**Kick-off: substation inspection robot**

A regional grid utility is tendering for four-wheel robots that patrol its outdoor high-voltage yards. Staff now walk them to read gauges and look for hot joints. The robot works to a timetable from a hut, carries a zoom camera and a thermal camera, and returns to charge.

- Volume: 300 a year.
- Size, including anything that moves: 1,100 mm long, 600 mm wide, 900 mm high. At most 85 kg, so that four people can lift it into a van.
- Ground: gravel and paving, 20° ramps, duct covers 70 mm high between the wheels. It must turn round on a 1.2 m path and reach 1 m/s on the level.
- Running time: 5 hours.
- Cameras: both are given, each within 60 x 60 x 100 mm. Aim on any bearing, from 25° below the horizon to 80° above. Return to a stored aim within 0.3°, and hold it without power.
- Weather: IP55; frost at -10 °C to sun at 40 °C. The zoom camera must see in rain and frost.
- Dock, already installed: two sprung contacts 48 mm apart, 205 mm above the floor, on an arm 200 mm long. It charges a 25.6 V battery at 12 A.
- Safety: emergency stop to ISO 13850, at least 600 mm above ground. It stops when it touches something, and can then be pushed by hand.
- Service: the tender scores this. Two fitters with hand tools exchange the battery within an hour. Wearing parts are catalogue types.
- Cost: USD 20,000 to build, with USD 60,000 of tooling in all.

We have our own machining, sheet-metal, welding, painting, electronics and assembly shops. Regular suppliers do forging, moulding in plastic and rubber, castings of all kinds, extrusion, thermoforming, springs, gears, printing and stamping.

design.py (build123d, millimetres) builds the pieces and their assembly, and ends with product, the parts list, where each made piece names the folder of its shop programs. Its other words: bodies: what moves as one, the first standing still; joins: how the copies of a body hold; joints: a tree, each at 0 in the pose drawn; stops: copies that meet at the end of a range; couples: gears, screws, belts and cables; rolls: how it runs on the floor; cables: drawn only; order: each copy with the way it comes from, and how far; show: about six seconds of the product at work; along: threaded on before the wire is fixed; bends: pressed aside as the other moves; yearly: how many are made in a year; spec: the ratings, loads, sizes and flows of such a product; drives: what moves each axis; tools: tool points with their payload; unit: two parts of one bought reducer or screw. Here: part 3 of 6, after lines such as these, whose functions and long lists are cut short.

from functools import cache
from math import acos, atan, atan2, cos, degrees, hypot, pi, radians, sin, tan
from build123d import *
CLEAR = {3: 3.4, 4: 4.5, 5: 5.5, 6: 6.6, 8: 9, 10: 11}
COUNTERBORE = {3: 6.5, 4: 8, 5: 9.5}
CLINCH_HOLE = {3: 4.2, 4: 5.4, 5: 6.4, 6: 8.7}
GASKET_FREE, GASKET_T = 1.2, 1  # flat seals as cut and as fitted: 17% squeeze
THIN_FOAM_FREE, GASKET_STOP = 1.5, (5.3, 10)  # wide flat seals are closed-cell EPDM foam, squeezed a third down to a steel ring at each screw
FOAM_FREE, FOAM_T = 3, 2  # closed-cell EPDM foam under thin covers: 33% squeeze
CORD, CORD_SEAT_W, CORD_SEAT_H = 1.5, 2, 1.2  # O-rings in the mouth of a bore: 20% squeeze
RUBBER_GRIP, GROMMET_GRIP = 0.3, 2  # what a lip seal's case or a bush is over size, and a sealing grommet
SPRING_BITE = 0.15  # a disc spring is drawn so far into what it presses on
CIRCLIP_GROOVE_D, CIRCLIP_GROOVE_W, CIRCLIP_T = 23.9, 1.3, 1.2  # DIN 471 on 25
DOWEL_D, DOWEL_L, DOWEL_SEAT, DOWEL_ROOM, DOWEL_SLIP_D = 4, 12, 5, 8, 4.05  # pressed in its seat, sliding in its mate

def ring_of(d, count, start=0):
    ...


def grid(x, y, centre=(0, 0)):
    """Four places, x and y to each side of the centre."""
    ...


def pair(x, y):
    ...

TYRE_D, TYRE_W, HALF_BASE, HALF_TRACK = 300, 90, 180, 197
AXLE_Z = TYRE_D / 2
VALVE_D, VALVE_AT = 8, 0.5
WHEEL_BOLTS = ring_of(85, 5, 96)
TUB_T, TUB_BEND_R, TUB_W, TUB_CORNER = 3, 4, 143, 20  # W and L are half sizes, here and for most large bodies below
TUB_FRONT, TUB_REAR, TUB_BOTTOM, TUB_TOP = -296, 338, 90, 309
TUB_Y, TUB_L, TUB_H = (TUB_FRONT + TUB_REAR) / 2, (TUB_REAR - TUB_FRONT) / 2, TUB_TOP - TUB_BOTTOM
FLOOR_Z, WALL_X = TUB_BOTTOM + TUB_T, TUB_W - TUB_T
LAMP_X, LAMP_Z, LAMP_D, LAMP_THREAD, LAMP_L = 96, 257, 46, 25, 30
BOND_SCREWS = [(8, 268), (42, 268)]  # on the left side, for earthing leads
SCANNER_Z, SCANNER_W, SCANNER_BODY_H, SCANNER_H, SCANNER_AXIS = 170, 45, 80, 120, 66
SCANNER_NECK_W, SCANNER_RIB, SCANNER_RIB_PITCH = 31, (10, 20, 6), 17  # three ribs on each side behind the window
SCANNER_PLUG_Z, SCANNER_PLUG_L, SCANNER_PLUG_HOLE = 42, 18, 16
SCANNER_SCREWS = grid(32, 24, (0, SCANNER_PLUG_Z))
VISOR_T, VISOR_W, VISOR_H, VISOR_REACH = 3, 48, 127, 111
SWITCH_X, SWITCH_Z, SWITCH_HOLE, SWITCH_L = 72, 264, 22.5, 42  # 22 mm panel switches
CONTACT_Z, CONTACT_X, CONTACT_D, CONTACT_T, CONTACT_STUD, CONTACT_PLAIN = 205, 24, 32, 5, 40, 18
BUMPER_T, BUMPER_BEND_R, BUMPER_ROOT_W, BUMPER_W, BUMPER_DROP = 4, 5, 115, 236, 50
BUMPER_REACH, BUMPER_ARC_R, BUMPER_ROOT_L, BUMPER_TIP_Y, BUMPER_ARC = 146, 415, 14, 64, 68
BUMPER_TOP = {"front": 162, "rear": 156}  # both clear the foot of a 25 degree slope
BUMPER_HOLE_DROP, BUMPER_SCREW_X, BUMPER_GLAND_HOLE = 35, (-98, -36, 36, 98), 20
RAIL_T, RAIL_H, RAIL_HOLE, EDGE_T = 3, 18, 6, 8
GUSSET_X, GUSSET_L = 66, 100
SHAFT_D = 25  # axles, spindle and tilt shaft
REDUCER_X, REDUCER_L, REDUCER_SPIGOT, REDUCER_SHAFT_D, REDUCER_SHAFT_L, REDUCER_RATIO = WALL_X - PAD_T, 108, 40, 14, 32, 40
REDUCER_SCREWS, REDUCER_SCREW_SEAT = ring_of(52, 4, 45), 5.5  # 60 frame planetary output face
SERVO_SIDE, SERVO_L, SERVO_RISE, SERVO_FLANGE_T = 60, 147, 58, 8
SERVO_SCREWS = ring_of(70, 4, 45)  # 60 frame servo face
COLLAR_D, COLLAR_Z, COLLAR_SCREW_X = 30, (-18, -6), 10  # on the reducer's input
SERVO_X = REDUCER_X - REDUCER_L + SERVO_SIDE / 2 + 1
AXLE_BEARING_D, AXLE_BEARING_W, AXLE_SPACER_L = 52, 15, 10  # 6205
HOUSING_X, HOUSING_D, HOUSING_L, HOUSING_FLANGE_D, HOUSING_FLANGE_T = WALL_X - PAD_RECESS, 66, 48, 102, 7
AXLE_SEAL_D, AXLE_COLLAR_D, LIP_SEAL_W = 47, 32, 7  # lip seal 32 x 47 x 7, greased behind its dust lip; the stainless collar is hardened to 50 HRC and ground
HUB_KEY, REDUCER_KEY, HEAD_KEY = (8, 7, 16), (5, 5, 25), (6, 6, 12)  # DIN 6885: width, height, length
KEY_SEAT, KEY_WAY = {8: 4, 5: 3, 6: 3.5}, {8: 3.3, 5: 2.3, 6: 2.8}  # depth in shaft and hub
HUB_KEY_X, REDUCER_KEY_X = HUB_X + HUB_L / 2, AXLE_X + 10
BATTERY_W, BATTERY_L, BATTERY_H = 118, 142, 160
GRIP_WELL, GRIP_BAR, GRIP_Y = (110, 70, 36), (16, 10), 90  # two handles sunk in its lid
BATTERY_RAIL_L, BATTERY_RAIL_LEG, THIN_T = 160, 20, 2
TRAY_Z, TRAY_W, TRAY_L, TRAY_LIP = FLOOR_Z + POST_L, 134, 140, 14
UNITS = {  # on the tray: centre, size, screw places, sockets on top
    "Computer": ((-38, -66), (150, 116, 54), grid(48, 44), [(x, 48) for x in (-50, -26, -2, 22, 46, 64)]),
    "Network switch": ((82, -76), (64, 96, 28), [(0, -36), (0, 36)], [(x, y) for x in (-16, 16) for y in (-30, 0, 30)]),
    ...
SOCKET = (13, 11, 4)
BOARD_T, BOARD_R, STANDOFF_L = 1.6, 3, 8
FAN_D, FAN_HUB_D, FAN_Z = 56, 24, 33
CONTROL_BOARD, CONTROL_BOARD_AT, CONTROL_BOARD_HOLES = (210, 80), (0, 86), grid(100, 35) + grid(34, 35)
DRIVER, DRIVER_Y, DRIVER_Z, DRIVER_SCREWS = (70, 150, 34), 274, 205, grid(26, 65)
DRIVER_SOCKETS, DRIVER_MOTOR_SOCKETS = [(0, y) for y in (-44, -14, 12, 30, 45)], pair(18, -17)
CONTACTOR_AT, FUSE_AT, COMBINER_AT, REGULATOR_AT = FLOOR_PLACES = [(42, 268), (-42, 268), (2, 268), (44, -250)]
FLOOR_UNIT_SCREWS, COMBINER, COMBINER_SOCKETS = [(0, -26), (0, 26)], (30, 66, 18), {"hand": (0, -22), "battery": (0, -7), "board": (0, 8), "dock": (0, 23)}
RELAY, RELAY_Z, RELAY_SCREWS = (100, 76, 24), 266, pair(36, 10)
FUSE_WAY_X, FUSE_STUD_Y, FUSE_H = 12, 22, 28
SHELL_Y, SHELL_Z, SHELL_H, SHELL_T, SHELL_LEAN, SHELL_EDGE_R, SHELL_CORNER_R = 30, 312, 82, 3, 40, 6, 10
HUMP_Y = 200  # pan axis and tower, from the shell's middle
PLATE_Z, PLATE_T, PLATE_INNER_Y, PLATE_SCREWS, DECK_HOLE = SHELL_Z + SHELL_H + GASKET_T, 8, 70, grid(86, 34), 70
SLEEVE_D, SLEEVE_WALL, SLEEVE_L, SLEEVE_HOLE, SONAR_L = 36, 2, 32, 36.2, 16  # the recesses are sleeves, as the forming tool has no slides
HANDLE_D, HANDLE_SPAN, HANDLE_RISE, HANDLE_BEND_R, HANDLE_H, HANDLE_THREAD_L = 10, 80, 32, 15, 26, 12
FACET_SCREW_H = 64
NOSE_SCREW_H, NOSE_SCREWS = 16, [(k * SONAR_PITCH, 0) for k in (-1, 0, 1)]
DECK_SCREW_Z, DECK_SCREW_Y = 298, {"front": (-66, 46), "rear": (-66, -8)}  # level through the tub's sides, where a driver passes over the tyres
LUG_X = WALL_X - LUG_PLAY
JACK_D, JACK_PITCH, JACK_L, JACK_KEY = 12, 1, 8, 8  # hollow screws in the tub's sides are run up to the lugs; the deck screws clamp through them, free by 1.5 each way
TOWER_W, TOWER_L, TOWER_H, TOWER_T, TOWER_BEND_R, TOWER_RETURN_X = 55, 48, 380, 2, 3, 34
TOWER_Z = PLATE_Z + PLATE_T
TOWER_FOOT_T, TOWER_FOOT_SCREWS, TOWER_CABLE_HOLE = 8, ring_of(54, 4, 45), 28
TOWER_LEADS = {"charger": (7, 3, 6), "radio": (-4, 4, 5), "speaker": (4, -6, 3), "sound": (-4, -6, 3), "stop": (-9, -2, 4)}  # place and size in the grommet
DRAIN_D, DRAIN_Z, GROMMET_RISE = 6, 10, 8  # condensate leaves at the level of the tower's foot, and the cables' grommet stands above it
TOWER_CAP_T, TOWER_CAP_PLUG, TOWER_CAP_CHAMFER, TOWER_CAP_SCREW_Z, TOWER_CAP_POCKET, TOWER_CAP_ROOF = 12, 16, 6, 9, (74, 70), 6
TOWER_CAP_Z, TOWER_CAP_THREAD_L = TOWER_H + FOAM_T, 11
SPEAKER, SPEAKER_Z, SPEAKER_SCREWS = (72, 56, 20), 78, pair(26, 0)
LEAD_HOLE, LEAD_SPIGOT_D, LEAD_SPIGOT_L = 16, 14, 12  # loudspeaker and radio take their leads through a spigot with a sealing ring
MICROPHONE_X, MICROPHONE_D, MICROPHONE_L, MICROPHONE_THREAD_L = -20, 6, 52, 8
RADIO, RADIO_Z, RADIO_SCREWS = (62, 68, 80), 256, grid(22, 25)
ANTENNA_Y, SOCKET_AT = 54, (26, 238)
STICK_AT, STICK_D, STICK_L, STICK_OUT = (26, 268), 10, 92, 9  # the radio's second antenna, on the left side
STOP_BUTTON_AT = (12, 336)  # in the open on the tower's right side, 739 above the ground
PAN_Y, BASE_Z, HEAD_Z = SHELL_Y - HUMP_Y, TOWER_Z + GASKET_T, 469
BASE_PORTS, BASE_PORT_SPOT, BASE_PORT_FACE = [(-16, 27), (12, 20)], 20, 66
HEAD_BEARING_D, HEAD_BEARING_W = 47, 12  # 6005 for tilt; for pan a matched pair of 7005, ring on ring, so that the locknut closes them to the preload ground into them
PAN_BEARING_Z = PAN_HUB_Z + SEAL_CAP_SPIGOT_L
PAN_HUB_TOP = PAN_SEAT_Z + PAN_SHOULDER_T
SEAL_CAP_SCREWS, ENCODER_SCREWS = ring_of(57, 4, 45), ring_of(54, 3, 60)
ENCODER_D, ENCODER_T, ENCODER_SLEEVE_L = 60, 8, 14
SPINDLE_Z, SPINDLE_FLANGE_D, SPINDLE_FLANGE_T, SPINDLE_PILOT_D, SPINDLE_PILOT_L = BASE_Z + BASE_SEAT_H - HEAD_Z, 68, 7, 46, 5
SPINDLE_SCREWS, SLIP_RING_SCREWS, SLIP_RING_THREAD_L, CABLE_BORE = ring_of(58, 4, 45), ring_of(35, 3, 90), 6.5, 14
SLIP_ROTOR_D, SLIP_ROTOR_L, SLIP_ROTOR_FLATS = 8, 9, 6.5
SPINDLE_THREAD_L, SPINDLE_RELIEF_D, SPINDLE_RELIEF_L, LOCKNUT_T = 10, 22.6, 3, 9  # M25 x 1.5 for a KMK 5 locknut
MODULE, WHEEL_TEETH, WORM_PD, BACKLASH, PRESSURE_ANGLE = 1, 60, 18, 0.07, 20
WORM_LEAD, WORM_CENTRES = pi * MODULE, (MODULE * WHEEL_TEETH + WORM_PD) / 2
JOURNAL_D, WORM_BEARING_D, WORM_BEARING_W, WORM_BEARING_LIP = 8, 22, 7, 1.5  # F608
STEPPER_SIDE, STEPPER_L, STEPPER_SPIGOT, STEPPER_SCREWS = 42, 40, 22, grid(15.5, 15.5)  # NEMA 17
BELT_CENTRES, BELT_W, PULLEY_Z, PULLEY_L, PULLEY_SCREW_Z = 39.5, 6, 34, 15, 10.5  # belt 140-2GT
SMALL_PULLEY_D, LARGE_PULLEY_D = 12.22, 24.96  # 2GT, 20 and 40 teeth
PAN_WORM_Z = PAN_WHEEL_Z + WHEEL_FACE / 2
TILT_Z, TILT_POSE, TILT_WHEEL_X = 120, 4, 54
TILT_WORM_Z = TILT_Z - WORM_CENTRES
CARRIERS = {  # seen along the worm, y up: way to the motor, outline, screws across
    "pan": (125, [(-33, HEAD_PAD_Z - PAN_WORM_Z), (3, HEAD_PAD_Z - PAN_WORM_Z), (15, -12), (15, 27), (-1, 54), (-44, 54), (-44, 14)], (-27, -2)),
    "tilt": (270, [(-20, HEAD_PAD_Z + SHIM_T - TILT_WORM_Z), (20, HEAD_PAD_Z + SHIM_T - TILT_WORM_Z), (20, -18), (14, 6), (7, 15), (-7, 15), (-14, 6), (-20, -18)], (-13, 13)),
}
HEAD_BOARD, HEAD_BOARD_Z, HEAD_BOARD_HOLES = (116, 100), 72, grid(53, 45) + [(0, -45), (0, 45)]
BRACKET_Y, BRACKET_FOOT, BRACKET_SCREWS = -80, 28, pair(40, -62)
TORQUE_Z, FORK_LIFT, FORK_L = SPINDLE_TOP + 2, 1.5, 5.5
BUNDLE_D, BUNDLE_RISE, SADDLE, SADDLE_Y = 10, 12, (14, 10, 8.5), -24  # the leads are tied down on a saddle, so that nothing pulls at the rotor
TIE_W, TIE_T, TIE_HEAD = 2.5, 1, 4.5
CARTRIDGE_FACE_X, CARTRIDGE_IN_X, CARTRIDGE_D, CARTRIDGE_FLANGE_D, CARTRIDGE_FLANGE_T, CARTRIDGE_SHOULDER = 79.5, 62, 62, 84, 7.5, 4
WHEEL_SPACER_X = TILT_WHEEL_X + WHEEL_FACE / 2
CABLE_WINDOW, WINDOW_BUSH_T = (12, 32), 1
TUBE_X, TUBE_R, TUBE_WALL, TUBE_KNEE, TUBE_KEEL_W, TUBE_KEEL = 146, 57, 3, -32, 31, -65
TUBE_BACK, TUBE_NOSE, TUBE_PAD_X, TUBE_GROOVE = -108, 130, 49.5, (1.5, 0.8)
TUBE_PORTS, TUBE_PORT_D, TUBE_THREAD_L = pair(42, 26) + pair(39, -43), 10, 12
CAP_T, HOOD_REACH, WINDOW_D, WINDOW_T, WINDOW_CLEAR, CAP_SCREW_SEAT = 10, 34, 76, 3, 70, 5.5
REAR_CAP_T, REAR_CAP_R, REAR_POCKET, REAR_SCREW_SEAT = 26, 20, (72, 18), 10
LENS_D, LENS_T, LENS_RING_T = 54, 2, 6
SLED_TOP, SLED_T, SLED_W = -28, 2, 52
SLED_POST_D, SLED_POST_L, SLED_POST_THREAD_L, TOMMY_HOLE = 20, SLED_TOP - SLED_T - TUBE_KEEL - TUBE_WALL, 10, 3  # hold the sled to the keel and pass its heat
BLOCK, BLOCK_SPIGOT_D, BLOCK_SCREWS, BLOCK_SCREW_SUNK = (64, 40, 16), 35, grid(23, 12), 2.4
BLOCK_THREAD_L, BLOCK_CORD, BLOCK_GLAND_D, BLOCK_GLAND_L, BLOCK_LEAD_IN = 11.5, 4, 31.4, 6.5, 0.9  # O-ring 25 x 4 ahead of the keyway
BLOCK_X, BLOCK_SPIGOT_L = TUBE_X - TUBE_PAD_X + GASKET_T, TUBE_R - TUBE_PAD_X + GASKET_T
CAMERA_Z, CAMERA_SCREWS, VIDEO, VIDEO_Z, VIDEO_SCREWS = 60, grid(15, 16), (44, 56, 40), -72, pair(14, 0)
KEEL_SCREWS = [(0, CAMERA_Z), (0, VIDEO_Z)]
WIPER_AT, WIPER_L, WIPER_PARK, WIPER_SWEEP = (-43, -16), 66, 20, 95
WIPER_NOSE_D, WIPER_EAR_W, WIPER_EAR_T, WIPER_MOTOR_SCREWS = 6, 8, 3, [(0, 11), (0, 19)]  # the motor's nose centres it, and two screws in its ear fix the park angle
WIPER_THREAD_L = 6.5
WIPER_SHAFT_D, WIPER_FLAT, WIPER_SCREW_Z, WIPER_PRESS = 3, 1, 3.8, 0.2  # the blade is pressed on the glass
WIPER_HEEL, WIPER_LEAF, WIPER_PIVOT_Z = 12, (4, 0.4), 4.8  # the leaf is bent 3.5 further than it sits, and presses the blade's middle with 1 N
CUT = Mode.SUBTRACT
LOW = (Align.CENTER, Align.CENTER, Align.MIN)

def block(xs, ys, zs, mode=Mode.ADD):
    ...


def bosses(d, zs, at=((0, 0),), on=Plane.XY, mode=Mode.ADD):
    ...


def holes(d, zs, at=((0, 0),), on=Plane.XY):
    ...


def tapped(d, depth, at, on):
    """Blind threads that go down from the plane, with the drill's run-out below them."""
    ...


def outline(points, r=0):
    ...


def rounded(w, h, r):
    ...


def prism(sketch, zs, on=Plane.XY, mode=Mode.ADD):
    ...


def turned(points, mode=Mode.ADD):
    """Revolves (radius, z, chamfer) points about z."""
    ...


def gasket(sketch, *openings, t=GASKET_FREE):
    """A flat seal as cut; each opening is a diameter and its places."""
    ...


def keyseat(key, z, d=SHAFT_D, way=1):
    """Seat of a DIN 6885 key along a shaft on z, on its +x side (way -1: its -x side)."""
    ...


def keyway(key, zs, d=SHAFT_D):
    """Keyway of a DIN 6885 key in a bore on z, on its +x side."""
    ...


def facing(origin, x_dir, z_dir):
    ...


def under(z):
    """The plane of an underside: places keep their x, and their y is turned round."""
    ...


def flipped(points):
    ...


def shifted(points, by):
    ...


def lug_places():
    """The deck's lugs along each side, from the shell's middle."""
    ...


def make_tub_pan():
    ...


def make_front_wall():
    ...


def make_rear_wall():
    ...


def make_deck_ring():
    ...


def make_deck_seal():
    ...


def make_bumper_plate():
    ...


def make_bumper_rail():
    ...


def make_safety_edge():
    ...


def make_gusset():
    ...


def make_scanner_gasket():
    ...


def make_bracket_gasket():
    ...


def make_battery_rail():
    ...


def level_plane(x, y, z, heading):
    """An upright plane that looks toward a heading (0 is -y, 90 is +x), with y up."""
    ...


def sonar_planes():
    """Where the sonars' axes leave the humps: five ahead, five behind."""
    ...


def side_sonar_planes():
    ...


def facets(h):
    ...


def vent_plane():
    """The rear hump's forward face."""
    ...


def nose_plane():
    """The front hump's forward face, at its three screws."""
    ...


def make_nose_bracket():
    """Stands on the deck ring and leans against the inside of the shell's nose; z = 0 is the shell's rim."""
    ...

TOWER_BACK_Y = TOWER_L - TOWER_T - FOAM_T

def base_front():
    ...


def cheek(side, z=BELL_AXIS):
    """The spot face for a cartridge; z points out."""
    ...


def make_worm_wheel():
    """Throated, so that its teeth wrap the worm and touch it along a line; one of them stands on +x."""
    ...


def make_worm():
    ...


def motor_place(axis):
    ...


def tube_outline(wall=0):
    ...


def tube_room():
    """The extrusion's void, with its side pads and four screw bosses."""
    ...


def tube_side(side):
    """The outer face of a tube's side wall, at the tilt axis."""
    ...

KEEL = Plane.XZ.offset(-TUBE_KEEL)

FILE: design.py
def make_tube_block():
    spigot, bore = BLOCK_SPIGOT_L, SHAFT_D + 0.02
    with BuildPart() as p:
        prism(rounded(BLOCK[1], BLOCK[0], 4), (0, BLOCK[2]))
        turned([(0, -spigot), (BLOCK_SPIGOT_D / 2 - 0.05, -spigot, 0.4), (BLOCK_SPIGOT_D / 2 - 0.05, 0), (0, 0)])
        floor = BLOCK_GLAND_L - spigot
        turned([(0, -spigot), (BLOCK_GLAND_D / 2 + BLOCK_LEAD_IN, -spigot), (BLOCK_GLAND_D / 2, BLOCK_LEAD_IN - spigot), (BLOCK_GLAND_D / 2, floor), (bore / 2, floor), (bore / 2, BLOCK[2]), (0, BLOCK[2])], CUT)
        keyway(HEAD_KEY, (-spigot, BLOCK[2]))
        tapped(4, BLOCK_THREAD_L, [(y, x) for x, y in BLOCK_SCREWS], under(0))
        holes(6, (-BLOCK[0] / 2, BLOCK[0] / 2), [(0, BLOCK[2] / 2)], Plane.XZ)
    return p.part


def make_block_gasket():
    """A steel ring round each screw fixes its squeeze and carries the tube."""
    return gasket(rounded(BLOCK[1], BLOCK[0], 4), (8.4, [(y, x) for x, y in BLOCK_SCREWS]), (BLOCK_SPIGOT_D, [(0, 0)]))


HOOD_SLANT = degrees(atan(HOOD_REACH / (TUBE_R - TUBE_KNEE)))


def front_cap(wiper):
    with BuildPart() as p:
        prism(tube_outline(), (0, CAP_T + HOOD_REACH))
        prism(tube_outline(TUBE_WALL), (CAP_T, CAP_T + HOOD_REACH), mode=CUT)
        prism(outline([(-TUBE_R * 2, CAP_T), (TUBE_KNEE, CAP_T), (TUBE_R, CAP_T + HOOD_REACH), (-TUBE_R * 2, CAP_T + HOOD_REACH)]), (-TUBE_R, TUBE_R), Plane.YZ, CUT)
        holes(WINDOW_CLEAR, (0, CAP_T))
        holes(WINDOW_D + 0.4, (CAP_T - WINDOW_T, CAP_T))
        holes(CLEAR[4], (0, CAP_T), TUBE_PORTS)
        holes(COUNTERBORE[4], (CAP_SCREW_SEAT, CAP_T), TUBE_PORTS)
        if wiper:
            holes(WIPER_NOSE_D, (0, CAP_T), [WIPER_AT])
            holes(WIPER_NOSE_D + 2 * CORD_SEAT_W, (0, CORD_SEAT_H), [WIPER_AT])
            tapped(3, WIPER_THREAD_L, flipped(shifted(WIPER_MOTOR_SCREWS, WIPER_AT)), under(0))
    return p.part


def make_zoom_cap():
    return front_cap(True)


def make_thermal_cap():
    return front_cap(False)


def make_rear_cap():
    with BuildPart() as p:
        prism(tube_outline(), (-REAR_CAP_T, 0))
        fillet(p.edges().group_by(Axis.Z)[0], REAR_CAP_R)
        holes(REAR_POCKET[0], (-REAR_POCKET[1], 0))
        holes(CLEAR[4], (-REAR_CAP_T, 0), TUBE_PORTS)
        holes(COUNTERBORE[4], (-REAR_CAP_T, -REAR_SCREW_SEAT), TUBE_PORTS)
    return p.part


def make_cap_gasket():
    return gasket(tube_outline() - tube_room(), (CLEAR[4], TUBE_PORTS))

def make_lens_ring():
    """The black ring that holds the germanium window; z = 0 is the floor of the cap's recess."""
    low = WINDOW_T - LENS_RING_T
    with BuildPart() as p:
        turned([(LENS_D / 2 - 2, low), (WINDOW_CLEAR / 2 - 0.2, low, 0.5), (WINDOW_CLEAR / 2 - 0.2, 0), (WINDOW_D / 2, 0), (WINDOW_D / 2, WINDOW_T, 0.3), (LENS_D / 2 + 0.1, WINDOW_T, 1),
                (LENS_D / 2 + 0.1, -1), (LENS_D / 2 - 2, -1)])
    return p.part


def sled_screws():
    return shifted(CAMERA_SCREWS, (0, -CAMERA_Z)) + shifted(VIDEO_SCREWS, (0, -VIDEO_Z))


def make_sled():
    """Slides in the tube's grooves and is screwed to the keel by two posts; its y runs backward along the tube."""
    with BuildPart() as p:
        with BuildSketch():
            with Locations((0, -(TUBE_NOSE + TUBE_BACK) / 2)):
                RectangleRounded(2 * SLED_W, TUBE_NOSE - TUBE_BACK, 2)
            with Locations((0, -TUBE_NOSE)):  # room for the lens
                RectangleRounded(64, 70, 8, mode=CUT)
            with Locations((0, 6)):
                RectangleRounded(60, 60, 8, mode=CUT)
        extrude(amount=SLED_T)
        holes(CLEAR[3], (0, SLED_T), sled_screws())
        holes(4, (0, SLED_T), flipped(KEEL_SCREWS))
    return p.part


def make_sled_post():
    r = SLED_POST_D / 2
    with BuildPart() as p:
        turned([(0, 0), (r, 0, 0.5), (r, SLED_POST_L, 0.5), (0, SLED_POST_L)])
        for end in (under(0), Plane.XY.offset(SLED_POST_L)):
            tapped(4, SLED_POST_THREAD_L, [(0, 0)], end)
        holes(TOMMY_HOLE, (-r, r), [(0, SLED_POST_L / 2)], Plane.YZ)
    return p.part


# ================================================================ bought parts
SCREW_HEADS = {  # across, high, key
    "ISO4762": {3: (5.5, 3, 2.5), 4: (7, 4, 3), 5: (8.5, 5, 4), 6: (10, 6, 5)},
    "ISO7380": {3: (5.7, 1.65, 2), 4: (7.6, 2.2, 2.5), 5: (9.5, 2.75, 3), 6: (10.5, 3.3, 4)},
    "ISO10642": {3: (6.72, 1.86, 2), 4: (8.96, 2.48, 2.5)},
    "ISO4017": {8: (13, 5.3, 0), 10: (16, 6.4, 0)},
    "ISO4026": {3: (3, 0, 1.5), 4: (4, 0, 2), 6: (6, 0, 3)},
}


def hexagon(flats, zs, mode=Mode.ADD):
    prism(outline(ring_of(flats / cos(radians(30)), 6)), zs, mode=mode)


@cache
def make_screw(name):
    kind, size = name.split(" M")
    d, length = map(int, size.split("x"))
    head, high, key = SCREW_HEADS[kind][d]
    top = {"ISO4762": [(d / 2, 0), (head / 2, 0), (head / 2, high, 0.1 * d), (0, high)],
           "ISO7380": [(d / 2, 0), (head / 2, 0), (head / 2, 0.15 * high), (0.42 * head, 0.55 * high), (0.25 * head + 0.4, high), (0, high)],
           "ISO10642": [(d / 2, -high), (head / 2, 0), (0, 0)]}.get(kind, [(d / 2, 0), (0, 0)])
    with BuildPart() as p:
        turned([(0, -length), (d / 2, -length, 0.1 * d), *top])
        if key:
            hexagon(key, (top[-1][1] - 0.45 * d, top[-1][1]), CUT)
        else:
            hexagon(head, (0, high))
    return p.part


def make_nut(d, flats, high):
    with BuildPart() as p:
        hexagon(flats, (0, high))
        holes(d, (0, high))
    return p.part


def make_stiff_nut():
    """ISO 7040 M6."""
    with BuildPart() as p:
        hexagon(10, (0, 5.2))
        bosses(9.5, (5.2, 7))
        holes(6, (0, 7))
    return p.part


def make_clinch_nut(d):
    body, high = {4: (7.9, 2), 5: (8.7, 2), 6: (11, 4)}[d]
    with BuildPart() as p:
        turned([(d / 2, -0.9), (CLINCH_HOLE[d] / 2, -0.9), (CLINCH_HOLE[d] / 2, 0), (body / 2, 0), (body / 2, high), (d / 2, high)])
    return p.part


def make_ring(bore, d, length):
    with BuildPart() as p:
        bosses(d, (0, length))
        holes(bore, (0, length))
    return p.part


def make_deck_jack():
    with BuildPart() as p:
        turned([(0, 0), (JACK_D / 2, 0, 0.4), (JACK_D / 2, JACK_L, 0.4), (0, JACK_L)])
        hexagon(JACK_KEY, (0, JACK_L), CUT)
    return p.part


def make_flanged_ring():
    with BuildPart() as p:
        turned([(6.5, 0), (WORM_BEARING_D / 2, 0, 0.3), (WORM_BEARING_D / 2, WORM_BEARING_W - WORM_BEARING_LIP), (12.5, WORM_BEARING_W - WORM_BEARING_LIP), (12.5, WORM_BEARING_W),
                (9.5, WORM_BEARING_W), (9.5, WORM_BEARING_W - 0.3), (6.5, WORM_BEARING_W - 0.3)])
    return p.part


def make_disc_spring(spring, fitted):
    """Its rim bears on z = 0, and the edge of its bore on what stands at the fitted height."""
    (d, bore, t), high = spring, fitted + SPRING_BITE
    with BuildPart() as p:
        turned([(d / 2, 0), (d / 2, t), (bore / 2, high), (bore / 2, high - t)])
    return p.part


def make_lip_seal(bore, d, dust_lip=False):
    d += RUBBER_GRIP
    heel = [(bore / 2, LIP_SEAL_W), (bore / 2, LIP_SEAL_W - 0.4), (bore / 2 + 1, LIP_SEAL_W - 1.5)] if dust_lip else [(bore / 2 + 1, LIP_SEAL_W)]
    with BuildPart() as p:
        turned([(d / 2 - 1.5, 0), (d / 2, 0), (d / 2, LIP_SEAL_W), *heel, (bore / 2, 2), (bore / 2 + 2, 1.5), (bore / 2 + 2.5, 5), (d / 2 - 1.5, 5)])
    return p.part


def make_o_ring(bore, cord):
    with BuildPart() as p:
        Torus((bore + cord) / 2, cord / 2)
    return p.part


def make_clip(bore, d, t, gap):
    with BuildPart() as p:
        bosses(d, (0, t))
        holes(bore, (0, t))
        block((0, d), (-gap / 2, gap / 2), (0, t), CUT)
    return p.part


def make_key(key, d=SHAFT_D):
    """Lies in its seat on the +x side of a shaft on z."""
    with BuildPart() as p:
        with BuildSketch(facing((d / 2 - KEY_SEAT[key[0]], 0, 0), (0, 0, 1), (1, 0, 0))):
            SlotOverall(key[2], key[0])
        extrude(amount=key[1])
    return p.part


def make_dowel(d, length):
    with BuildPart() as p:
        turned([(0, 0), (d / 2, 0, 0.1 * d), (d / 2, length, 0.1 * d), (0, length)])
    return p.part


def make_gland():
    with BuildPart() as p:
        turned([(3, -8), (6, -8), (6, 5.5), (8.4, 5.5), (8.4, 16), (6, 22), (3, 22)])
        hexagon(15, (0, 3.5))
        holes(6, (-8, 22))
    return p.part


def make_cable_bush():
    with BuildPart() as p:
        turned([(5.8, -8), ((CABLE_BORE + RUBBER_GRIP) / 2, -8, 0.5), ((CABLE_BORE + RUBBER_GRIP) / 2, 0), (8.5, 0), (8.5, 1.6, 0.6), (5.8, 1.6, 0.8)])
    return p.part


def make_cable_tie():
    """Drawn tight round the saddle and the leads on it."""
    r = BUNDLE_D / 2
    with BuildSketch() as held:
        Rectangle(BUNDLE_D, BUNDLE_RISE, align=(Align.CENTER, Align.MIN))
        with Locations((0, BUNDLE_RISE)):
            Circle(r)
    with BuildSketch() as strap:
        offset(held.sketch, TIE_T)
        add(held.sketch, mode=CUT)
    with BuildPart() as p:
        prism(strap.sketch, (-TIE_W / 2, TIE_W / 2), Plane.XZ)
        with Locations((r + TIE_HEAD / 2, 0, BUNDLE_RISE)):
            Box(TIE_HEAD, TIE_HEAD, TIE_HEAD)
    return p.part


def make_window_bush():
    """Lines the tilt shaft's window; z = 0 is the shaft's side."""
    (w, l), deep = CABLE_WINDOW, (SHAFT_D - CABLE_BORE) / 2 + 2
    with BuildPart() as p:
        for grow, zs, mode in ((RUBBER_GRIP, (-deep, 0), Mode.ADD), (4, (0, 1.5), Mode.ADD), (-2 * WINDOW_BUSH_T, (-deep, 1.5), CUT)):
            with BuildSketch() as s:
                SlotOverall(l + grow, w + grow)
            prism(s.sketch, zs, mode=mode)
    return p.part


def make_tower_grommet():
    """z = 0 is the plate's underside."""
    r, top = (TOWER_CABLE_HOLE + GROMMET_GRIP) / 2, PLATE_T + TOWER_FOOT_T + GROMMET_RISE
    with BuildPart() as p:
        turned([(0, -2), (r + 3, -2), (r + 3, 0), (r, 0), (r, top, 2), (0, top)])
        for x, y, d in TOWER_LEADS.values():
            holes(d, (-2, top), [(x, y)])
    return p.part


def make_round(d, length):
    """A film, or a clinched stud with its flush head at z = 0."""
    with BuildPart() as p:
        bosses(d, (0, length))
    return p.part


def make_valve():
    with BuildPart() as p:
        turned([(0, -2.5), (6, -2.5), (6, -0.4), (VALVE_D / 2, -0.4), (VALVE_D / 2, 8), (3, 14), (3.8, 14), (3.8, 21, 0.8), (0, 21)])
    return p.part


REDUCER_INPUT = facing((0, SERVO_RISE, SERVO_X - REDUCER_X), (1, 0, 0), (0, 1, 0))
COLLAR_SEAT = facing((COLLAR_SCREW_X, 4, sum(COLLAR_Z) / 2), (1, 0, 0), (0, 1, 0))


def make_reducer():
    """Right-angle planetary reducer; z = 0 is its output face and y is up."""
    half, axis = SERVO_SIDE / 2, SERVO_X - REDUCER_X
    with BuildPart() as p:
        bosses(SERVO_SIDE, (axis, 0))
        bosses(REDUCER_SPIGOT, (0, 3))
        prism(rounded(SERVO_SIDE + 2, SERVO_SIDE + 2, 5), (-SERVO_RISE - half - 1, 0), REDUCER_INPUT)
        holes(REDUCER_SHAFT_D + 0.4, (axis - 8, 3))
        holes(16.4, (-SERVO_RISE, 0), on=REDUCER_INPUT)
        holes(50, (-3.5, 0), on=REDUCER_INPUT)
        holes(COLLAR_D + 6, (COLLAR_Z[0] - 1, 0), on=REDUCER_INPUT)
        holes(9, (0, SERVO_SIDE), on=Plane(Location(REDUCER_INPUT) * Location(COLLAR_SEAT)))  # for the hex key
        holes(5, (-12, 0), REDUCER_SCREWS)
        holes(5, (-12, 0), SERVO_SCREWS, REDUCER_INPUT)
    return p.part


def make_reducer_output():
    with BuildPart() as p:
        turned([(0, SERVO_X - REDUCER_X - 7), (REDUCER_SHAFT_D / 2, SERVO_X - REDUCER_X - 7), (REDUCER_SHAFT_D / 2, REDUCER_SHAFT_L, 0.5), (0, REDUCER_SHAFT_L)])
        keyseat(REDUCER_KEY, REDUCER_KEY_X - REDUCER_X, REDUCER_SHAFT_D)
    return p.part


def make_reducer_input():
    with BuildPart() as p:
        bosses(16, (REDUCER_SHAFT_D / 2 + 0.2 - SERVO_RISE, -6))
        bosses(COLLAR_D, COLLAR_Z)
        holes(11, (-31, -6))
        block((0, COLLAR_D), (-0.5, 0.5), COLLAR_Z, CUT)
        holes(4, (-16, 0), on=COLLAR_SEAT)
        holes(CLEAR[4], (-4, 0), on=COLLAR_SEAT)
        holes(7.6, (0, 12), on=COLLAR_SEAT)
    return p.part


SERVO_PLUG = (14, -SERVO_SIDE / 2 - 8, 122)


def make_servo():
    with BuildPart() as p:
        prism(rounded(SERVO_SIDE, SERVO_SIDE, 3), (0, SERVO_L))
        for x, y in SERVO_SCREWS:
            holes(14, (SERVO_FLANGE_T, SERVO_L), [(1.06 * x, 1.06 * y)])
        bosses(50, (-3, 0))
        block((-SERVO_PLUG[0], SERVO_PLUG[0]), (SERVO_PLUG[1] - 8, 0), (SERVO_PLUG[2] - 12, SERVO_PLUG[2] + 12))
        holes(CLEAR[5], (0, SERVO_FLANGE_T), SERVO_SCREWS)
        holes(11.4, (-3, SERVO_L - 20))
    return p.part


def make_pin(d, zs):
    with BuildPart() as p:
        turned([(0, zs[0]), (d / 2, zs[0], 0.3), (d / 2, zs[1], 0.3), (0, zs[1])])
    return p.part


def sockets(places, on):
    for x, y in places:
        prism(Pos(x, y) * rounded(*SOCKET[:2], 1), (-6, SOCKET[2]), on)


def make_case(size, screws, plugs=(), thread=4, fins=0, r=4):
    """A boxed unit that stands on z = 0, with tapped holes from below."""
    with BuildPart() as p:
        prism(rounded(*size[:2], r), (0, size[2]))
        for k in range(fins):
            x = (k - (fins - 1) / 2) * (size[0] - 12) / fins
            block((x - 2, x + 2), (-size[1], size[1]), (size[2] - 6, size[2]), CUT)
        sockets(plugs, Plane.XY.offset(size[2]))
        holes(thread, (0, 9), screws)
    return p.part


def make_fan():
    size = UNITS["Fan"][1]
    with BuildPart() as p:
        add(make_case(*UNITS["Fan"][1:]))
        with BuildSketch(Plane.XZ):
            with Locations((0, FAN_Z)):
                Circle(FAN_D / 2)
                Circle(FAN_HUB_D / 2, mode=CUT)
                for turn in (-45, 45):
                    Rectangle(FAN_D + 2, 2, rotation=turn, mode=CUT)
        extrude(amount=size[1], both=True, mode=CUT)
    return p.part


DRIVER_TOP = facing((0, DRIVER[1] / 2, 0), (1, 0, 0), (0, 1, 0))


def make_driver():
    with BuildPart() as p:
        add(make_case(DRIVER, DRIVER_SCREWS, DRIVER_SOCKETS, fins=5))
        sockets(DRIVER_MOTOR_SOCKETS, DRIVER_TOP)
    return p.part


BATTERY_PLUG = (-96, BATTERY_L + 18, 128)


def make_battery():
    with BuildPart() as p:
        prism(rounded(2 * BATTERY_W, 2 * BATTERY_L, 8), (0, BATTERY_H))
        block((BATTERY_PLUG[0] - 12, BATTERY_PLUG[0] + 12), (0, BATTERY_PLUG[1]), (BATTERY_PLUG[2] - 16, BATTERY_PLUG[2] + 16))
        for y in (-GRIP_Y, GRIP_Y):
            prism(Pos(0, y) * rounded(*GRIP_WELL[:2], 8), (BATTERY_H - GRIP_WELL[2], BATTERY_H), mode=CUT)
            prism(Pos(y, BATTERY_H - GRIP_BAR[1] / 2) * rounded(*GRIP_BAR, 4), (-GRIP_WELL[0] / 2, GRIP_WELL[0] / 2), Plane.YZ)
    return p.part


def make_contactor():
    with BuildPart() as p:
        prism(rounded(42, 66, 8), (0, 10))
        bosses(40, (10, 50))
        bosses(8, (50, 60), [(0, -10), (0, 10)])
        holes(4, (0, 9), FLOOR_UNIT_SCREWS)
    return p.part


def make_fuse_holder():
    with BuildPart() as p:
        prism(rounded(4 * FUSE_WAY_X + 4, 68, 5), (0, 16))
        for x in (-FUSE_WAY_X, FUSE_WAY_X):
            block((x - 8, x + 8), (-14, 14), (16, FUSE_H))
        bosses(8, (16, FUSE_H), grid(FUSE_WAY_X, FUSE_STUD_Y))
        holes(4, (0, 9), FLOOR_UNIT_SCREWS)
    return p.part


def make_panel_part(head, d, depth):
    """A part that goes through a panel from outside: head is its (radius, z) outline above the panel."""
    with BuildPart() as p:
        turned([(0, -depth), (d / 2, -depth, 0.5), (d / 2, 0), *head])
    return p.part


def make_main_switch():
    with BuildPart() as p:
        add(make_panel_part([(16, 0), (16, 5, 1), (0, 5)], 22, SWITCH_L))
        prism(rounded(8, 30, 3), (5, 20))
    return p.part


def make_brake_switch():
    with BuildPart() as p:
        add(make_panel_part([(15, 0), (15, 8, 1), (0, 8)], 22, SWITCH_L))
        block((-1, 1), (-4, 4), (2, 8), CUT)
    return p.part


def make_charge_socket():
    with BuildPart() as p:
        prism(rounded(20, 32, 3), (0, 4))
        bosses(15, (4, 8))
        bosses(12, (-16, 0))
    return p.part


def make_scanner():
    """z = 0 is its underside, y = 0 its back."""
    with BuildPart() as p:
        block((-SCANNER_W, SCANNER_W), (-SCANNER_AXIS, 0), (0, SCANNER_BODY_H))
        bosses(2 * SCANNER_W, (0, SCANNER_BODY_H), [(0, -SCANNER_AXIS)])
        chamfer(p.edges().group_by(Axis.Z)[0], 3)
        bosses(14, (-SCANNER_PLUG_L, 0), [(0, SCANNER_PLUG_Z)], Plane.XZ)
        holes(5, (0, 9), SCANNER_SCREWS, Plane.XZ)
    return p.part


def make_scanner_hood():
    h, rear, (proud, long, thick) = SCANNER_H - SCANNER_BODY_H, SCANNER_AXIS - 4, SCANNER_RIB
    with BuildPart() as p:
        turned([(0, 0), (SCANNER_W - 9, 0), (SCANNER_W - 3, h - 6), (SCANNER_W - 1, h - 6), (SCANNER_W - 1, h, 1.5), (0, h)])
        block((-SCANNER_NECK_W, SCANNER_NECK_W), (0, rear), (0, h))
        for z in (0, SCANNER_RIB_PITCH, 2 * SCANNER_RIB_PITCH):
            prism(Pos(0, rear - long / 2) * rounded(2 * (SCANNER_NECK_W + proud), long, 3), (z, z + thick))
    return p.part


def make_sonar():
    with BuildPart() as p:
        r = SLEEVE_D / 2 - SLEEVE_WALL - 0.1
        turned([(0, -6), (4, -6), (4, 0), (r, 0), (r, SONAR_L, 0.5), (r - 3, SONAR_L), (r - 4, SONAR_L - 1), (0, SONAR_L - 1)])
    return p.part


def microphone_seat():
    return facing((MICROPHONE_X, SPEAKER[1] / 2, SPEAKER[2] / 2), (1, 0, 0), (0, 1, 0))


def make_microphone():
    r = MICROPHONE_D / 2
    with BuildPart() as p:
        turned([(0, -MICROPHONE_THREAD_L), (4, -MICROPHONE_THREAD_L, 0.5), (4, 0), (5.5, 0), (5.5, 14), (r, 20), (r, MICROPHONE_L, 1), (0, MICROPHONE_L)])
        hexagon(14, (0, 6))
    return p.part


def make_speaker():
    with BuildPart() as p:
        add(make_case(SPEAKER, SPEAKER_SCREWS, r=6))
        bosses(LEAD_SPIGOT_D, (-LEAD_SPIGOT_L, 0))
        for k in range(-3, 4):
            block((-26, 26), (6 * k - 1.2, 6 * k + 1.2), (SPEAKER[2] - 2, SPEAKER[2]), CUT)
        holes(8, (-MICROPHONE_THREAD_L - 1, 0), on=microphone_seat())
    return p.part


def make_radio():
    with BuildPart() as p:
        add(make_case(RADIO, RADIO_SCREWS))
        bosses(LEAD_SPIGOT_D, (-LEAD_SPIGOT_L, 0))
        bosses(16, (0, 10), on=antenna_seat())  # N socket, 5/8 inch
    return p.part


def antenna_seat():
    return facing((0, RADIO[1] / 2, ANTENNA_Y), (1, 0, 0), (0, 1, 0))


def make_antenna():
    with BuildPart() as p:
        turned([(8, 0), (22, 0), (22, 12), (14, 30), (14, 70), (0, 70), (0, 11), (8, 11)])
        with Locations((0, -10, 66)):
            Cylinder(28, 28, align=LOW)
        fillet(p.edges().group_by(Axis.Z)[-1], 7)
    return p.part


def make_stick_antenna():
    with BuildPart() as p:
        add(make_panel_part([(8.5, 0), (8.5, STICK_OUT + 7, 1.5), (0, STICK_OUT + 7)], 12, 12))
        bosses(STICK_D, (-STICK_L, 0), [(0, STICK_OUT)], Plane.XZ)
        fillet(p.edges().group_by(Axis.Y)[-1], 3)
    return p.part


def make_slip_ring():
    with BuildPart() as p:
        turned([(0, -30), (11, -30), (11, -2.5), (22, -2.5), (22, 0), (4.1, 0), (4.1, -3), (8.2, -3), (8.2, -20), (0, -20)])
        holes(CLEAR[3], (-2.5, 0), SLIP_RING_SCREWS)
    return p.part


def make_slip_ring_rotor():
    r = SLIP_ROTOR_D / 2
    with BuildPart() as p:
        turned([(0, -19.8), (8, -19.8), (8, -3.2), (r, -3.2), (r, SLIP_ROTOR_L), (0, SLIP_ROTOR_L)])
        with Locations(*pair(r, 0)):
            Box(SLIP_ROTOR_D - SLIP_ROTOR_FLATS, SLIP_ROTOR_D, SLIP_ROTOR_L, align=LOW, mode=CUT)
    return p.part


def make_encoder():
    with BuildPart() as p:
        bosses(ENCODER_D, (0, ENCODER_T))
        holes(31.6, (0, ENCODER_T))
        holes(CLEAR[3], (0, ENCODER_T), ENCODER_SCREWS)
        holes(COUNTERBORE[3], (ENCODER_T - 3, ENCODER_T), ENCODER_SCREWS)
    return p.part


def make_locknut():
    with BuildPart() as p:
        turned([(SHAFT_D / 2, 0), (19.5, 0, 2), (19.5, LOCKNUT_T, 0.5), (SHAFT_D / 2, LOCKNUT_T)])
        with PolarLocations(19.5, 4):
            Box(4, 5, 3 * LOCKNUT_T, mode=CUT)
    return p.part


def make_stepper():
    half = STEPPER_SIDE / 2
    with BuildPart() as p:
        prism(outline([(x, y, 3.5) for x, y in ((-half, -half), (half, -half), (half, half), (-half, half))]), (-STEPPER_L, 0))
        bosses(STEPPER_SPIGOT, (0, 2))
        holes(5.2, (4 - STEPPER_L, 2))
        holes(3, (-5, 0), STEPPER_SCREWS)
    return p.part


def make_pulley(d, bore):
    with BuildPart() as p:
        turned([(bore / 2, 0), (d / 2 + 1.6, 0), (d / 2 + 1.6, 0.8), (d / 2, 0.8), (d / 2, 7.2), (d / 2 + 1.6, 7.2), (d / 2 + 1.6, 8), (bore / 2 + 5, 8), (bore / 2 + 5, PULLEY_L, 0.3), (bore / 2, PULLEY_L)])
        holes(3, (0, d), [(0, PULLEY_SCREW_Z)], Plane.YZ)
    return p.part


def make_belt():
    """About the large pulley, with the small one on +x."""
    a = acos((LARGE_PULLEY_D - SMALL_PULLEY_D) / 2 / BELT_CENTRES)
    with BuildPart() as p:
        with BuildSketch():
            for back, mode in ((1.2, Mode.ADD), (0, CUT)):
                big, small = LARGE_PULLEY_D / 2 + back, SMALL_PULLEY_D / 2 + back
                with BuildLine():
                    round_big = ThreePointArc((big * cos(a), big * sin(a)), (-big, 0), (big * cos(a), -big * sin(a)))
                    round_small = ThreePointArc((BELT_CENTRES + small * cos(a), -small * sin(a)), (BELT_CENTRES + small, 0), (BELT_CENTRES + small * cos(a), small * sin(a)))
                    Line(round_big @ 1, round_small @ 0)
                    Line(round_small @ 1, round_big @ 0)
                make_face(mode=mode)
        extrude(amount=BELT_W)
    return p.part


CAMERA_FOOT = facing((0, SLED_TOP, 0), (1, 0, 0), (0, 1, 0))


def make_zoom_camera():
    with BuildPart() as p:
        prism(rounded(50, -2 * SLED_TOP, 4), (-26, 52))
        turned([(0, 52), (24, 52), (24, 67, 1), (20, 67), (18, 65), (0, 65)])
        holes(3, (0, 6), CAMERA_SCREWS, CAMERA_FOOT)
    return p.part


def make_thermal_camera():
    with BuildPart() as p:
        prism(rounded(46, -2 * SLED_TOP, 4), (-24, 22))
        turned([(0, 22), (20, 22), (20, 36), (27, 40), (27, 68, 1), (22, 68), (20, 65), (0, 65)])
        holes(3, (0, 6), CAMERA_SCREWS, CAMERA_FOOT)
    return p.part


def make_wiper_motor():
    """z = 0 is the back of the cap, to which its ear is screwed."""
    nose, ear = WIPER_NOSE_D / 2 - 0.025, WIPER_MOTOR_SCREWS[-1][1]
    with BuildPart() as p:
        turned([(0, -40), (6, -40), (6, 0), (nose, 0), (nose, CAP_T - 1, 0.4), (1.6, CAP_T - 1), (1.6, -12), (0, -12)])
        prism(Pos(0, (ear + WIPER_EAR_W) / 2 - 1) * rounded(WIPER_EAR_W, ear + 2, 2), (-WIPER_EAR_T, 0))
        holes(CLEAR[3], (-WIPER_EAR_T, 0), WIPER_MOTOR_SCREWS)
    return p.part


def wiper_drive(play=0):
    """The D section of the wiper shaft's end."""
    with BuildSketch() as s:
        Circle((WIPER_SHAFT_D + play) / 2)
        with Locations((WIPER_FLAT + WIPER_SHAFT_D / 2, 0)):
            Rectangle(WIPER_SHAFT_D, WIPER_SHAFT_D, mode=CUT)
    return s.sketch


def make_wiper_shaft():
    with BuildPart() as p:
        bosses(WIPER_SHAFT_D, (-11, CAP_T + 1))
        prism(wiper_drive(), (CAP_T + 1, CAP_T + 6))
    return p.part


WIPER_MIDDLE = (WIPER_HEEL + WIPER_L) / 2


def make_wiper_arm():
    """A leaf spring with a fork and pin at its end. z = 0 is the window's face; the arm lies along y."""
    w, t = WIPER_LEAF[0] / 2, WIPER_LEAF[1]
    with BuildPart() as p:
        bosses(8, (1, 7))
        block((-w, w), (0, WIPER_MIDDLE + 2), (7 - t, 7))
        for xs in ((-w, t - w), (w - t, w)):
            block(xs, (WIPER_MIDDLE - 2, WIPER_MIDDLE + 2), (WIPER_PIVOT_Z - 1.5, 7))
        bosses(1.2, (-w, w), [(WIPER_MIDDLE, WIPER_PIVOT_Z)], Plane.YZ)
        prism(wiper_drive(0.04), (1, 6), mode=CUT)
        holes(3, (0, 4), [(0, WIPER_SCREW_Z)], Plane.YZ)
    return p.part


def make_wiper_rail():
    """Rocks on the arm's pin and spreads its force along the blade."""
    with BuildPart() as p:
        prism(outline([(WIPER_HEEL, 2.5), (WIPER_L, 2.5), (WIPER_L, 3.5), (WIPER_MIDDLE, 6.2), (WIPER_HEEL, 3.5)]), (-1.5, 1.5), Plane.YZ)
        holes(1.25, (-2, 2), [(WIPER_MIDDLE, WIPER_PIVOT_Z)], Plane.YZ)
    return p.part


def make_wiper_blade():
    with BuildPart() as p:
        block((-0.6, 0.6), (WIPER_HEEL, WIPER_L), (-WIPER_PRESS, 2.5))
    return p.part


# ================================================================ where things stand
FLIP, SQUEEZED, FOAM_SQUEEZED = Rot(180, 0, 0), Pos(0, 0, (GASKET_T - GASKET_FREE) / 2), Pos(0, 0, (FOAM_T - FOAM_FREE) / 2)
THIN_FOAM_SQUEEZED = Pos(0, 0, (GASKET_T - THIN_FOAM_FREE) / 2)
ENDS = ["front", "rear"]
WHEEL_NAMES = [f"{end} {hand}" for end in ENDS for hand in ("left", "right")]
WHEEL_SIDES = [(side, y) for y in (-HALF_BASE, HALF_BASE) for side in (1, -1)]
CORNERS = [Location(level_plane(0, y, AXLE_Z, 90 * side)) for side, y in WHEEL_SIDES]
REDUCERS = [c * Pos(0, 0, REDUCER_X) for c in CORNERS]
SERVOS = [r * Location(REDUCER_INPUT) for r in REDUCERS]
WHEELS = [c * Pos(0, 0, HALF_TRACK) for c in CORNERS]
RIM_FLIP = Rot(0, 0, (BOLT_ANGLE := degrees(atan2(*WHEEL_BOLTS[0][::-1])))) * FLIP * Rot(0, 0, -BOLT_ANGLE)
AXLE_BEARINGS = [c * Pos(0, 0, HOUSING_X + z) for c in CORNERS for z in (0, AXLE_BEARING_W + AXLE_SPACER_L)]

FRONT, REAR = FACES = [Location(level_plane(0, TUB_FRONT, 0, 0)), Location(level_plane(0, TUB_REAR, 0, 180))]
LEFT_SIDE = Location(level_plane(TUB_W, 0, 0, 90))
WALLS = [Pos(0, TUB_FRONT, 0), Pos(0, TUB_REAR, 0) * Rot(0, 0, 180)]
BUMPERS = [wall * Pos(0, 0, BUMPER_TOP[end]) for wall, end in zip(WALLS, ENDS)]
BOWS = [b * Pos(0, BUMPER_ARC_R - BUMPER_REACH, -BUMPER_T - RAIL_H) for b in BUMPERS]
BUMPER_ROWS = [face * Pos(0, BUMPER_TOP[end] - BUMPER_HOLE_DROP, 0) for face, end in zip(FACES, ENDS)]
BUMPER_HOLES = [(x, 0) for x in BUMPER_SCREW_X]
SCANNER = Pos(0, TUB_FRONT - VISOR_T - 2 * GASKET_T, SCANNER_Z)
CONTACTS = REAR * Pos(0, CONTACT_Z, GASKET_T)
DRIVERS = [Location(level_plane(side * WALL_X, DRIVER_Y, DRIVER_Z, -90 * side)) for side in (1, -1)]
FLOOR_UNITS = [Pos(x, y, FLOOR_Z) for x, y in FLOOR_PLACES]
SAFETY_RELAY = Location(level_plane(0, TUB_REAR - TUB_T, RELAY_Z, 0))
TRAY_TOP = Pos(0, 0, TRAY_Z + THIN_T)
CONTROL = Pos(*CONTROL_BOARD_AT, TRAY_Z + STANDOFF_L)

SHELL = Pos(0, SHELL_Y, SHELL_Z)
HUMPS = [Pos(0, PAN_Y, 0), Pos(0, SHELL_Y + HUMP_Y, 0) * Rot(0, 0, 180)]
SONARS = [SHELL * Location(plane) for plane in sonar_planes() + side_sonar_planes()]
HANDLES = [SHELL * Location(plane) for plane in facets(HANDLE_H)]
FACET_SCREWS = [SHELL * Location(plane) for plane in facets(FACET_SCREW_H)]
VENT = SHELL * Location(vent_plane())
NOSE = SHELL * Location(nose_plane())
LUGS = [Location(level_plane(side * LUG_X, SHELL_Y + y, DECK_SCREW_Z, -90 * side)) for y in lug_places() for side in (1, -1)]
TOWER = Pos(0, SHELL_Y + HUMP_Y, TOWER_Z)
TOWER_BACK = TOWER * Location(level_plane(0, TOWER_BACK_Y + FOAM_T, 0, 180))

TOWER_CAP_SIDES = [TOWER * Location(level_plane(s * TOWER_W, 0, TOWER_CAP_Z - TOWER_CAP_SCREW_Z, 90 * s)) for s in (1, -1)]
TOWER_RADIO = TOWER_BACK * Pos(0, RADIO_Z, TOWER_T + GASKET_T)
TOWER_SPEAKER = TOWER * Location(level_plane(0, -TOWER_L - GASKET_T, SPEAKER_Z, 0))
TOWER_SOCKET, TOWER_STICK = TOWER_PORTS = [TOWER * Location(level_plane(TOWER_W + GASKET_T, *at, 90)) for at in (SOCKET_AT, STICK_AT)]
STOP_BUTTON = TOWER * Location(level_plane(-TOWER_W, *STOP_BUTTON_AT, -90))

BASE = Pos(0, PAN_Y, BASE_Z)
PORTS = [BASE * Location(base_front()) * Pos(x, y, GASKET_T) for x, y in BASE_PORTS]
HEAD = Pos(0, PAN_Y, HEAD_Z)
PAN = HEAD * Rot(0, 0, 90)  # keyway and a tooth of the wheel toward the worm
SLIP_RING = PAN * Pos(0, 0, SPINDLE_Z - SPINDLE_PILOT_L)
TORQUE_TUBE = HEAD * Pos(0, 0, TORQUE_Z)
PAN_BEARINGS = [HEAD * Pos(0, 0, PAN_BEARING_Z + z) for z in (0, HEAD_BEARING_W)]
WORMS = [HEAD * Location(level_plane(0, WORM_CENTRES, PAN_WORM_Z, -90)), HEAD * Location(level_plane(TILT_WHEEL_X, 0, TILT_WORM_Z, 0))]
WORM_TURN = [0, 90 + TILT_POSE * WHEEL_TEETH]
WORM_SHAFTS = [w * Rot(0, 0, turn) for w, turn in zip(WORMS, WORM_TURN)]
STEPPERS = [w * Pos(*motor_place(axis), 0) for w, axis in zip(WORMS, CARRIERS)]
BELT_WAYS = [Rot(0, 0, CARRIERS[axis][0]) for axis in CARRIERS]
ACROSS_BELT = [way * Rot(0, 0, -90) * Pos(0, 0, PULLEY_Z) for way in BELT_WAYS]
BOARD = HEAD * Location(level_plane(0, BRACKET_Y, HEAD_BOARD_Z, 180))
CHEEKS = [HEAD * Location(cheek(side, TILT_Z)) for side in (1, -1)]
CARTRIDGES = [c * Pos(0, 0, CARTRIDGE_IN_X - CARTRIDGE_FACE_X) for c in CHEEKS]
ENCODERS = [HEAD * Pos(0, 0, PAN_HUB_TOP), CARTRIDGES[1] * FLIP]

TILT = HEAD * Pos(0, 0, TILT_Z) * Rot(TILT_POSE, 0, 0)
SHAFT = TILT * Location(facing((0, 0, 0), (0, 0, -1), (1, 0, 0)))
SHAFT_ENDS = [SHAFT, SHAFT * FLIP]
TILT_WHEEL = SHAFT * Pos(0, 0, WHEEL_SPACER_X) * FLIP
LEFT, RIGHT = TUBES = [TILT * Pos(side * TUBE_X, 0, 0) * Location(Plane.XZ) for side in (1, -1)]
CAPS = [t * Pos(0, 0, TUBE_NOSE + GASKET_T) for t in TUBES]
REAR_CAPS = [t * Pos(0, 0, TUBE_BACK - GASKET_T) for t in TUBES]
TUBE_SIDES, KEELS = [t * Location(tube_side(s)) for t, s in zip(TUBES, (-1, 1))], [t * Location(KEEL) for t in TUBES]
SLEDS = [t * Location(CAMERA_FOOT) * Pos(0, 0, -SLED_T) for t in TUBES]
WIPER = CAPS[1] * Pos(*WIPER_AT, 0)
WIPER_PARKED = WIPER * Rot(0, 0, -WIPER_PARK)


def spread(frames, places, z, part, flip=False):
    """Copies of a part at each place of each frame, z above it; flipped ones point the other way."""
    frames = frames if isinstance(frames, list) else [frames]
    return [f * Pos(x, y, z) * (FLIP if flip else Location()) * part for f in frames for x, y in places]


def stack(frames, z, part, flip=False):
    return spread(frames, [(0, 0)], z, part, flip)


# Every screw is bought with a locking and sealing patch on its thread
SCREWS = {
    "Servo screw": "ISO4762 M5x16", "Reducer screw": "ISO4762 M5x16", "Housing screw": "ISO4762 M6x20", "Hub bolt": "ISO4017 M10x20", "Wheel bolt": "ISO4017 M8x16",
    "Bumper screw": "ISO4762 M6x12", "Scanner screw": "ISO4762 M5x16", "Contact screw": "ISO4762 M5x14", "Driver screw": "ISO7380 M4x12", "Floor screw": "ISO7380 M4x12",
    "Post screw": "ISO7380 M6x16", "Tray screw": "ISO4762 M6x12", "Unit screw": "ISO7380 M4x8", "Control board screw": "ISO4762 M3x6", "Deck screw": "ISO7380 M5x16",
    "Handle screw": "ISO4762 M5x16", "Facet screw": "ISO7380 M5x8", "Plate screw": "ISO4762 M6x14", "Tower screw": "ISO4762 M6x16", "Back screw": "ISO7380 M4x10",
    "Tower cap screw": "ISO7380 M4x12", "Speaker screw": "ISO4762 M4x10", "Radio screw": "ISO4762 M4x10", "Base bolt": "ISO4762 M6x16", "Spindle screw": "ISO4762 M4x16",
    "Slip ring screw": "ISO4762 M3x8", "Seal cap screw": "ISO7380 M3x14", "Encoder screw": "ISO4762 M3x12", "Carrier screw": "ISO4762 M4x14", "Bracket screw": "ISO4762 M4x10",
    "Stepper screw": "ISO4762 M3x12", "Pulley screw": "ISO4026 M3x5", "Head board screw": "ISO4762 M3x6", "Head screw": "ISO4762 M5x35", "Cartridge screw": "ISO10642 M4x16",
    "Wheel set screw": "ISO4026 M4x6", "Block screw": "ISO10642 M4x16", "Block set screw": "ISO4026 M6x12", "Front cap screw": "ISO4762 M4x16", "Rear cap screw": "ISO4762 M4x20",
    "Sled screw": "ISO4762 M3x6", "Collar screw": "ISO4762 M4x12", "Wiper screw": "ISO4026 M3x3", "Pad screw": "ISO10642 M3x10", "Relay screw": "ISO7380 M4x12",
    "Nose screw": "ISO7380 M4x8", "Keel screw": "ISO7380 M4x12", "Wiper motor screw": "ISO4762 M3x8", "Bond screw": "ISO7380 M5x8", "Earth screw": "ISO4762 M5x8",
    "Torque tube screw": "ISO4762 M3x12",
}


SEALS = {
    "Wall washer": (4, 8), "Head washer": (4, 7), "Spindle washer": (4, 7), "Deck washer": (5, 14), "Facet washer": (5, 9), "Handle washer": (5, 16), "Post washer": (6, 10),
    "Housing washer": (6, 10), "Tower washer": (6, 10), "Contact washer": (8, 14), "Gland seal": (12, 17), "Port seal": (12, 17), "Switch seal": (22, 30), "Lamp seal": (LAMP_THREAD, 40),
    "Nose washer": (4, 8), "Keel washer": (4, 8), "Cover washer": (4, 8), "Lead seal": (LEAD_SPIGOT_D, 26), "Socket seal": (12, 17), "Bond washer": (5, 9),
}


def screw(name):
    return make_screw(SCREWS[name])


def seal(name):
    return SQUEEZED * make_ring(*SEALS[name], GASKET_FREE)


def radial(frame, r, z):
    """The frame of a set screw on a part's +x side."""
    return frame * Location(Plane.YZ) * Pos(0, z, r)


if __name__ == "__main__":
    m12_nut, panel_nut = make_nut(12, 18, 6), make_nut(22, 27, 5)
    worm, wheel, head_key, circlip = make_worm(), make_worm_wheel(), make_key(HEAD_KEY), make_clip(CIRCLIP_GROOVE_D, 31, CIRCLIP_T, 4)
    dowel, stiff_nut, gasket_stop = make_dowel(DOWEL_D, DOWEL_L), make_stiff_nut(), make_ring(*GASKET_STOP, GASKET_T)
    standoff, wall_washer, cover_washer = make_ring(3, CLINCH_HOLE[3], STANDOFF_L), seal("Wall washer"), seal("Cover washer")
    worm_ends = [w * turn for w in WORMS for turn in (Location(), FLIP)]
    outer_ring, inner_ring = make_ring(32.6, HEAD_BEARING_D, HEAD_BEARING_W), make_ring(SHAFT_D, 32, HEAD_BEARING_W)
    assembly = Compound(children=[
        Pos(0, TUB_Y, TUB_BOTTOM) * make_tub_pan(),  # Tub pan-1
        WALLS[0] * Pos(0, 0, TUB_BOTTOM) * make_front_wall(),  # Front wall-1
        WALLS[1] * Pos(0, 0, TUB_BOTTOM) * make_rear_wall(),  # Rear wall-1
        Pos(0, SHELL_Y, TUB_TOP) * make_deck_ring(),  # Deck ring-1
        Pos(0, SHELL_Y, TUB_TOP) * make_deck_seal(),  # Deck seal-1
        SHELL * make_nose_bracket(),  # Nose bracket-1
        *spread(NOSE, NOSE_SCREWS, -SHELL_T - THIN_T, make_clinch_nut(4), True),  # Nose nut
        *stack([Rot(0, 0, a) * Pos(0, BATTERY_L + 0.3, 0) for a in (0, 180)], FLOOR_Z, make_battery_rail()),  # Battery rail
        *spread(LEFT_SIDE, BOND_SCREWS, -TUB_T, make_clinch_nut(5), True),  # Bond nut
        *spread(LEFT_SIDE, BOND_SCREWS, 0, seal("Bond washer")),  # Bond washer
        *spread(LEFT_SIDE, BOND_SCREWS, GASKET_T, screw("Bond screw")),  # Bond screw
        *stack(BUMPERS, 0, make_bumper_plate()),  # Bumper plate
        *stack(BOWS, 0, make_bumper_rail()),  # Bumper rail
        *stack(BOWS, 0, make_safety_edge()),  # Safety edge
        *stack([b * Pos(s * GUSSET_X, -BUMPER_T, -BUMPER_T) * Location(Plane.YZ) for b in BUMPERS for s in (-1, 1)], -BUMPER_T / 2, make_gusset()),  # Gusset
        *spread(BUMPER_ROWS, BUMPER_HOLES, -TUB_T, make_clinch_nut(6), True),  # Bumper nut
        *spread(BUMPER_ROWS, BUMPER_HOLES, BUMPER_T, screw("Bumper screw")),  # Bumper screw
        *stack(BUMPER_ROWS, 0, seal("Gland seal")),  # Gland seal
        *stack(BUMPER_ROWS, GASKET_T, make_gland()),  # Gland
        *stack(BUMPER_ROWS, -TUB_T, m12_nut, True),  # Gland nut
        FRONT * Pos(0, SCANNER_Z) * THIN_FOAM_SQUEEZED * make_bracket_gasket(),  # Bracket gasket-1
        FRONT * Pos(0, SCANNER_Z, GASKET_T + VISOR_T) * THIN_FOAM_SQUEEZED * make_scanner_gasket(),  # Scanner gasket-1
        *spread([FRONT * Pos(0, SCANNER_Z, z) for z in (0, GASKET_T + VISOR_T)], SCANNER_SCREWS, 0, gasket_stop),  # Scanner stop
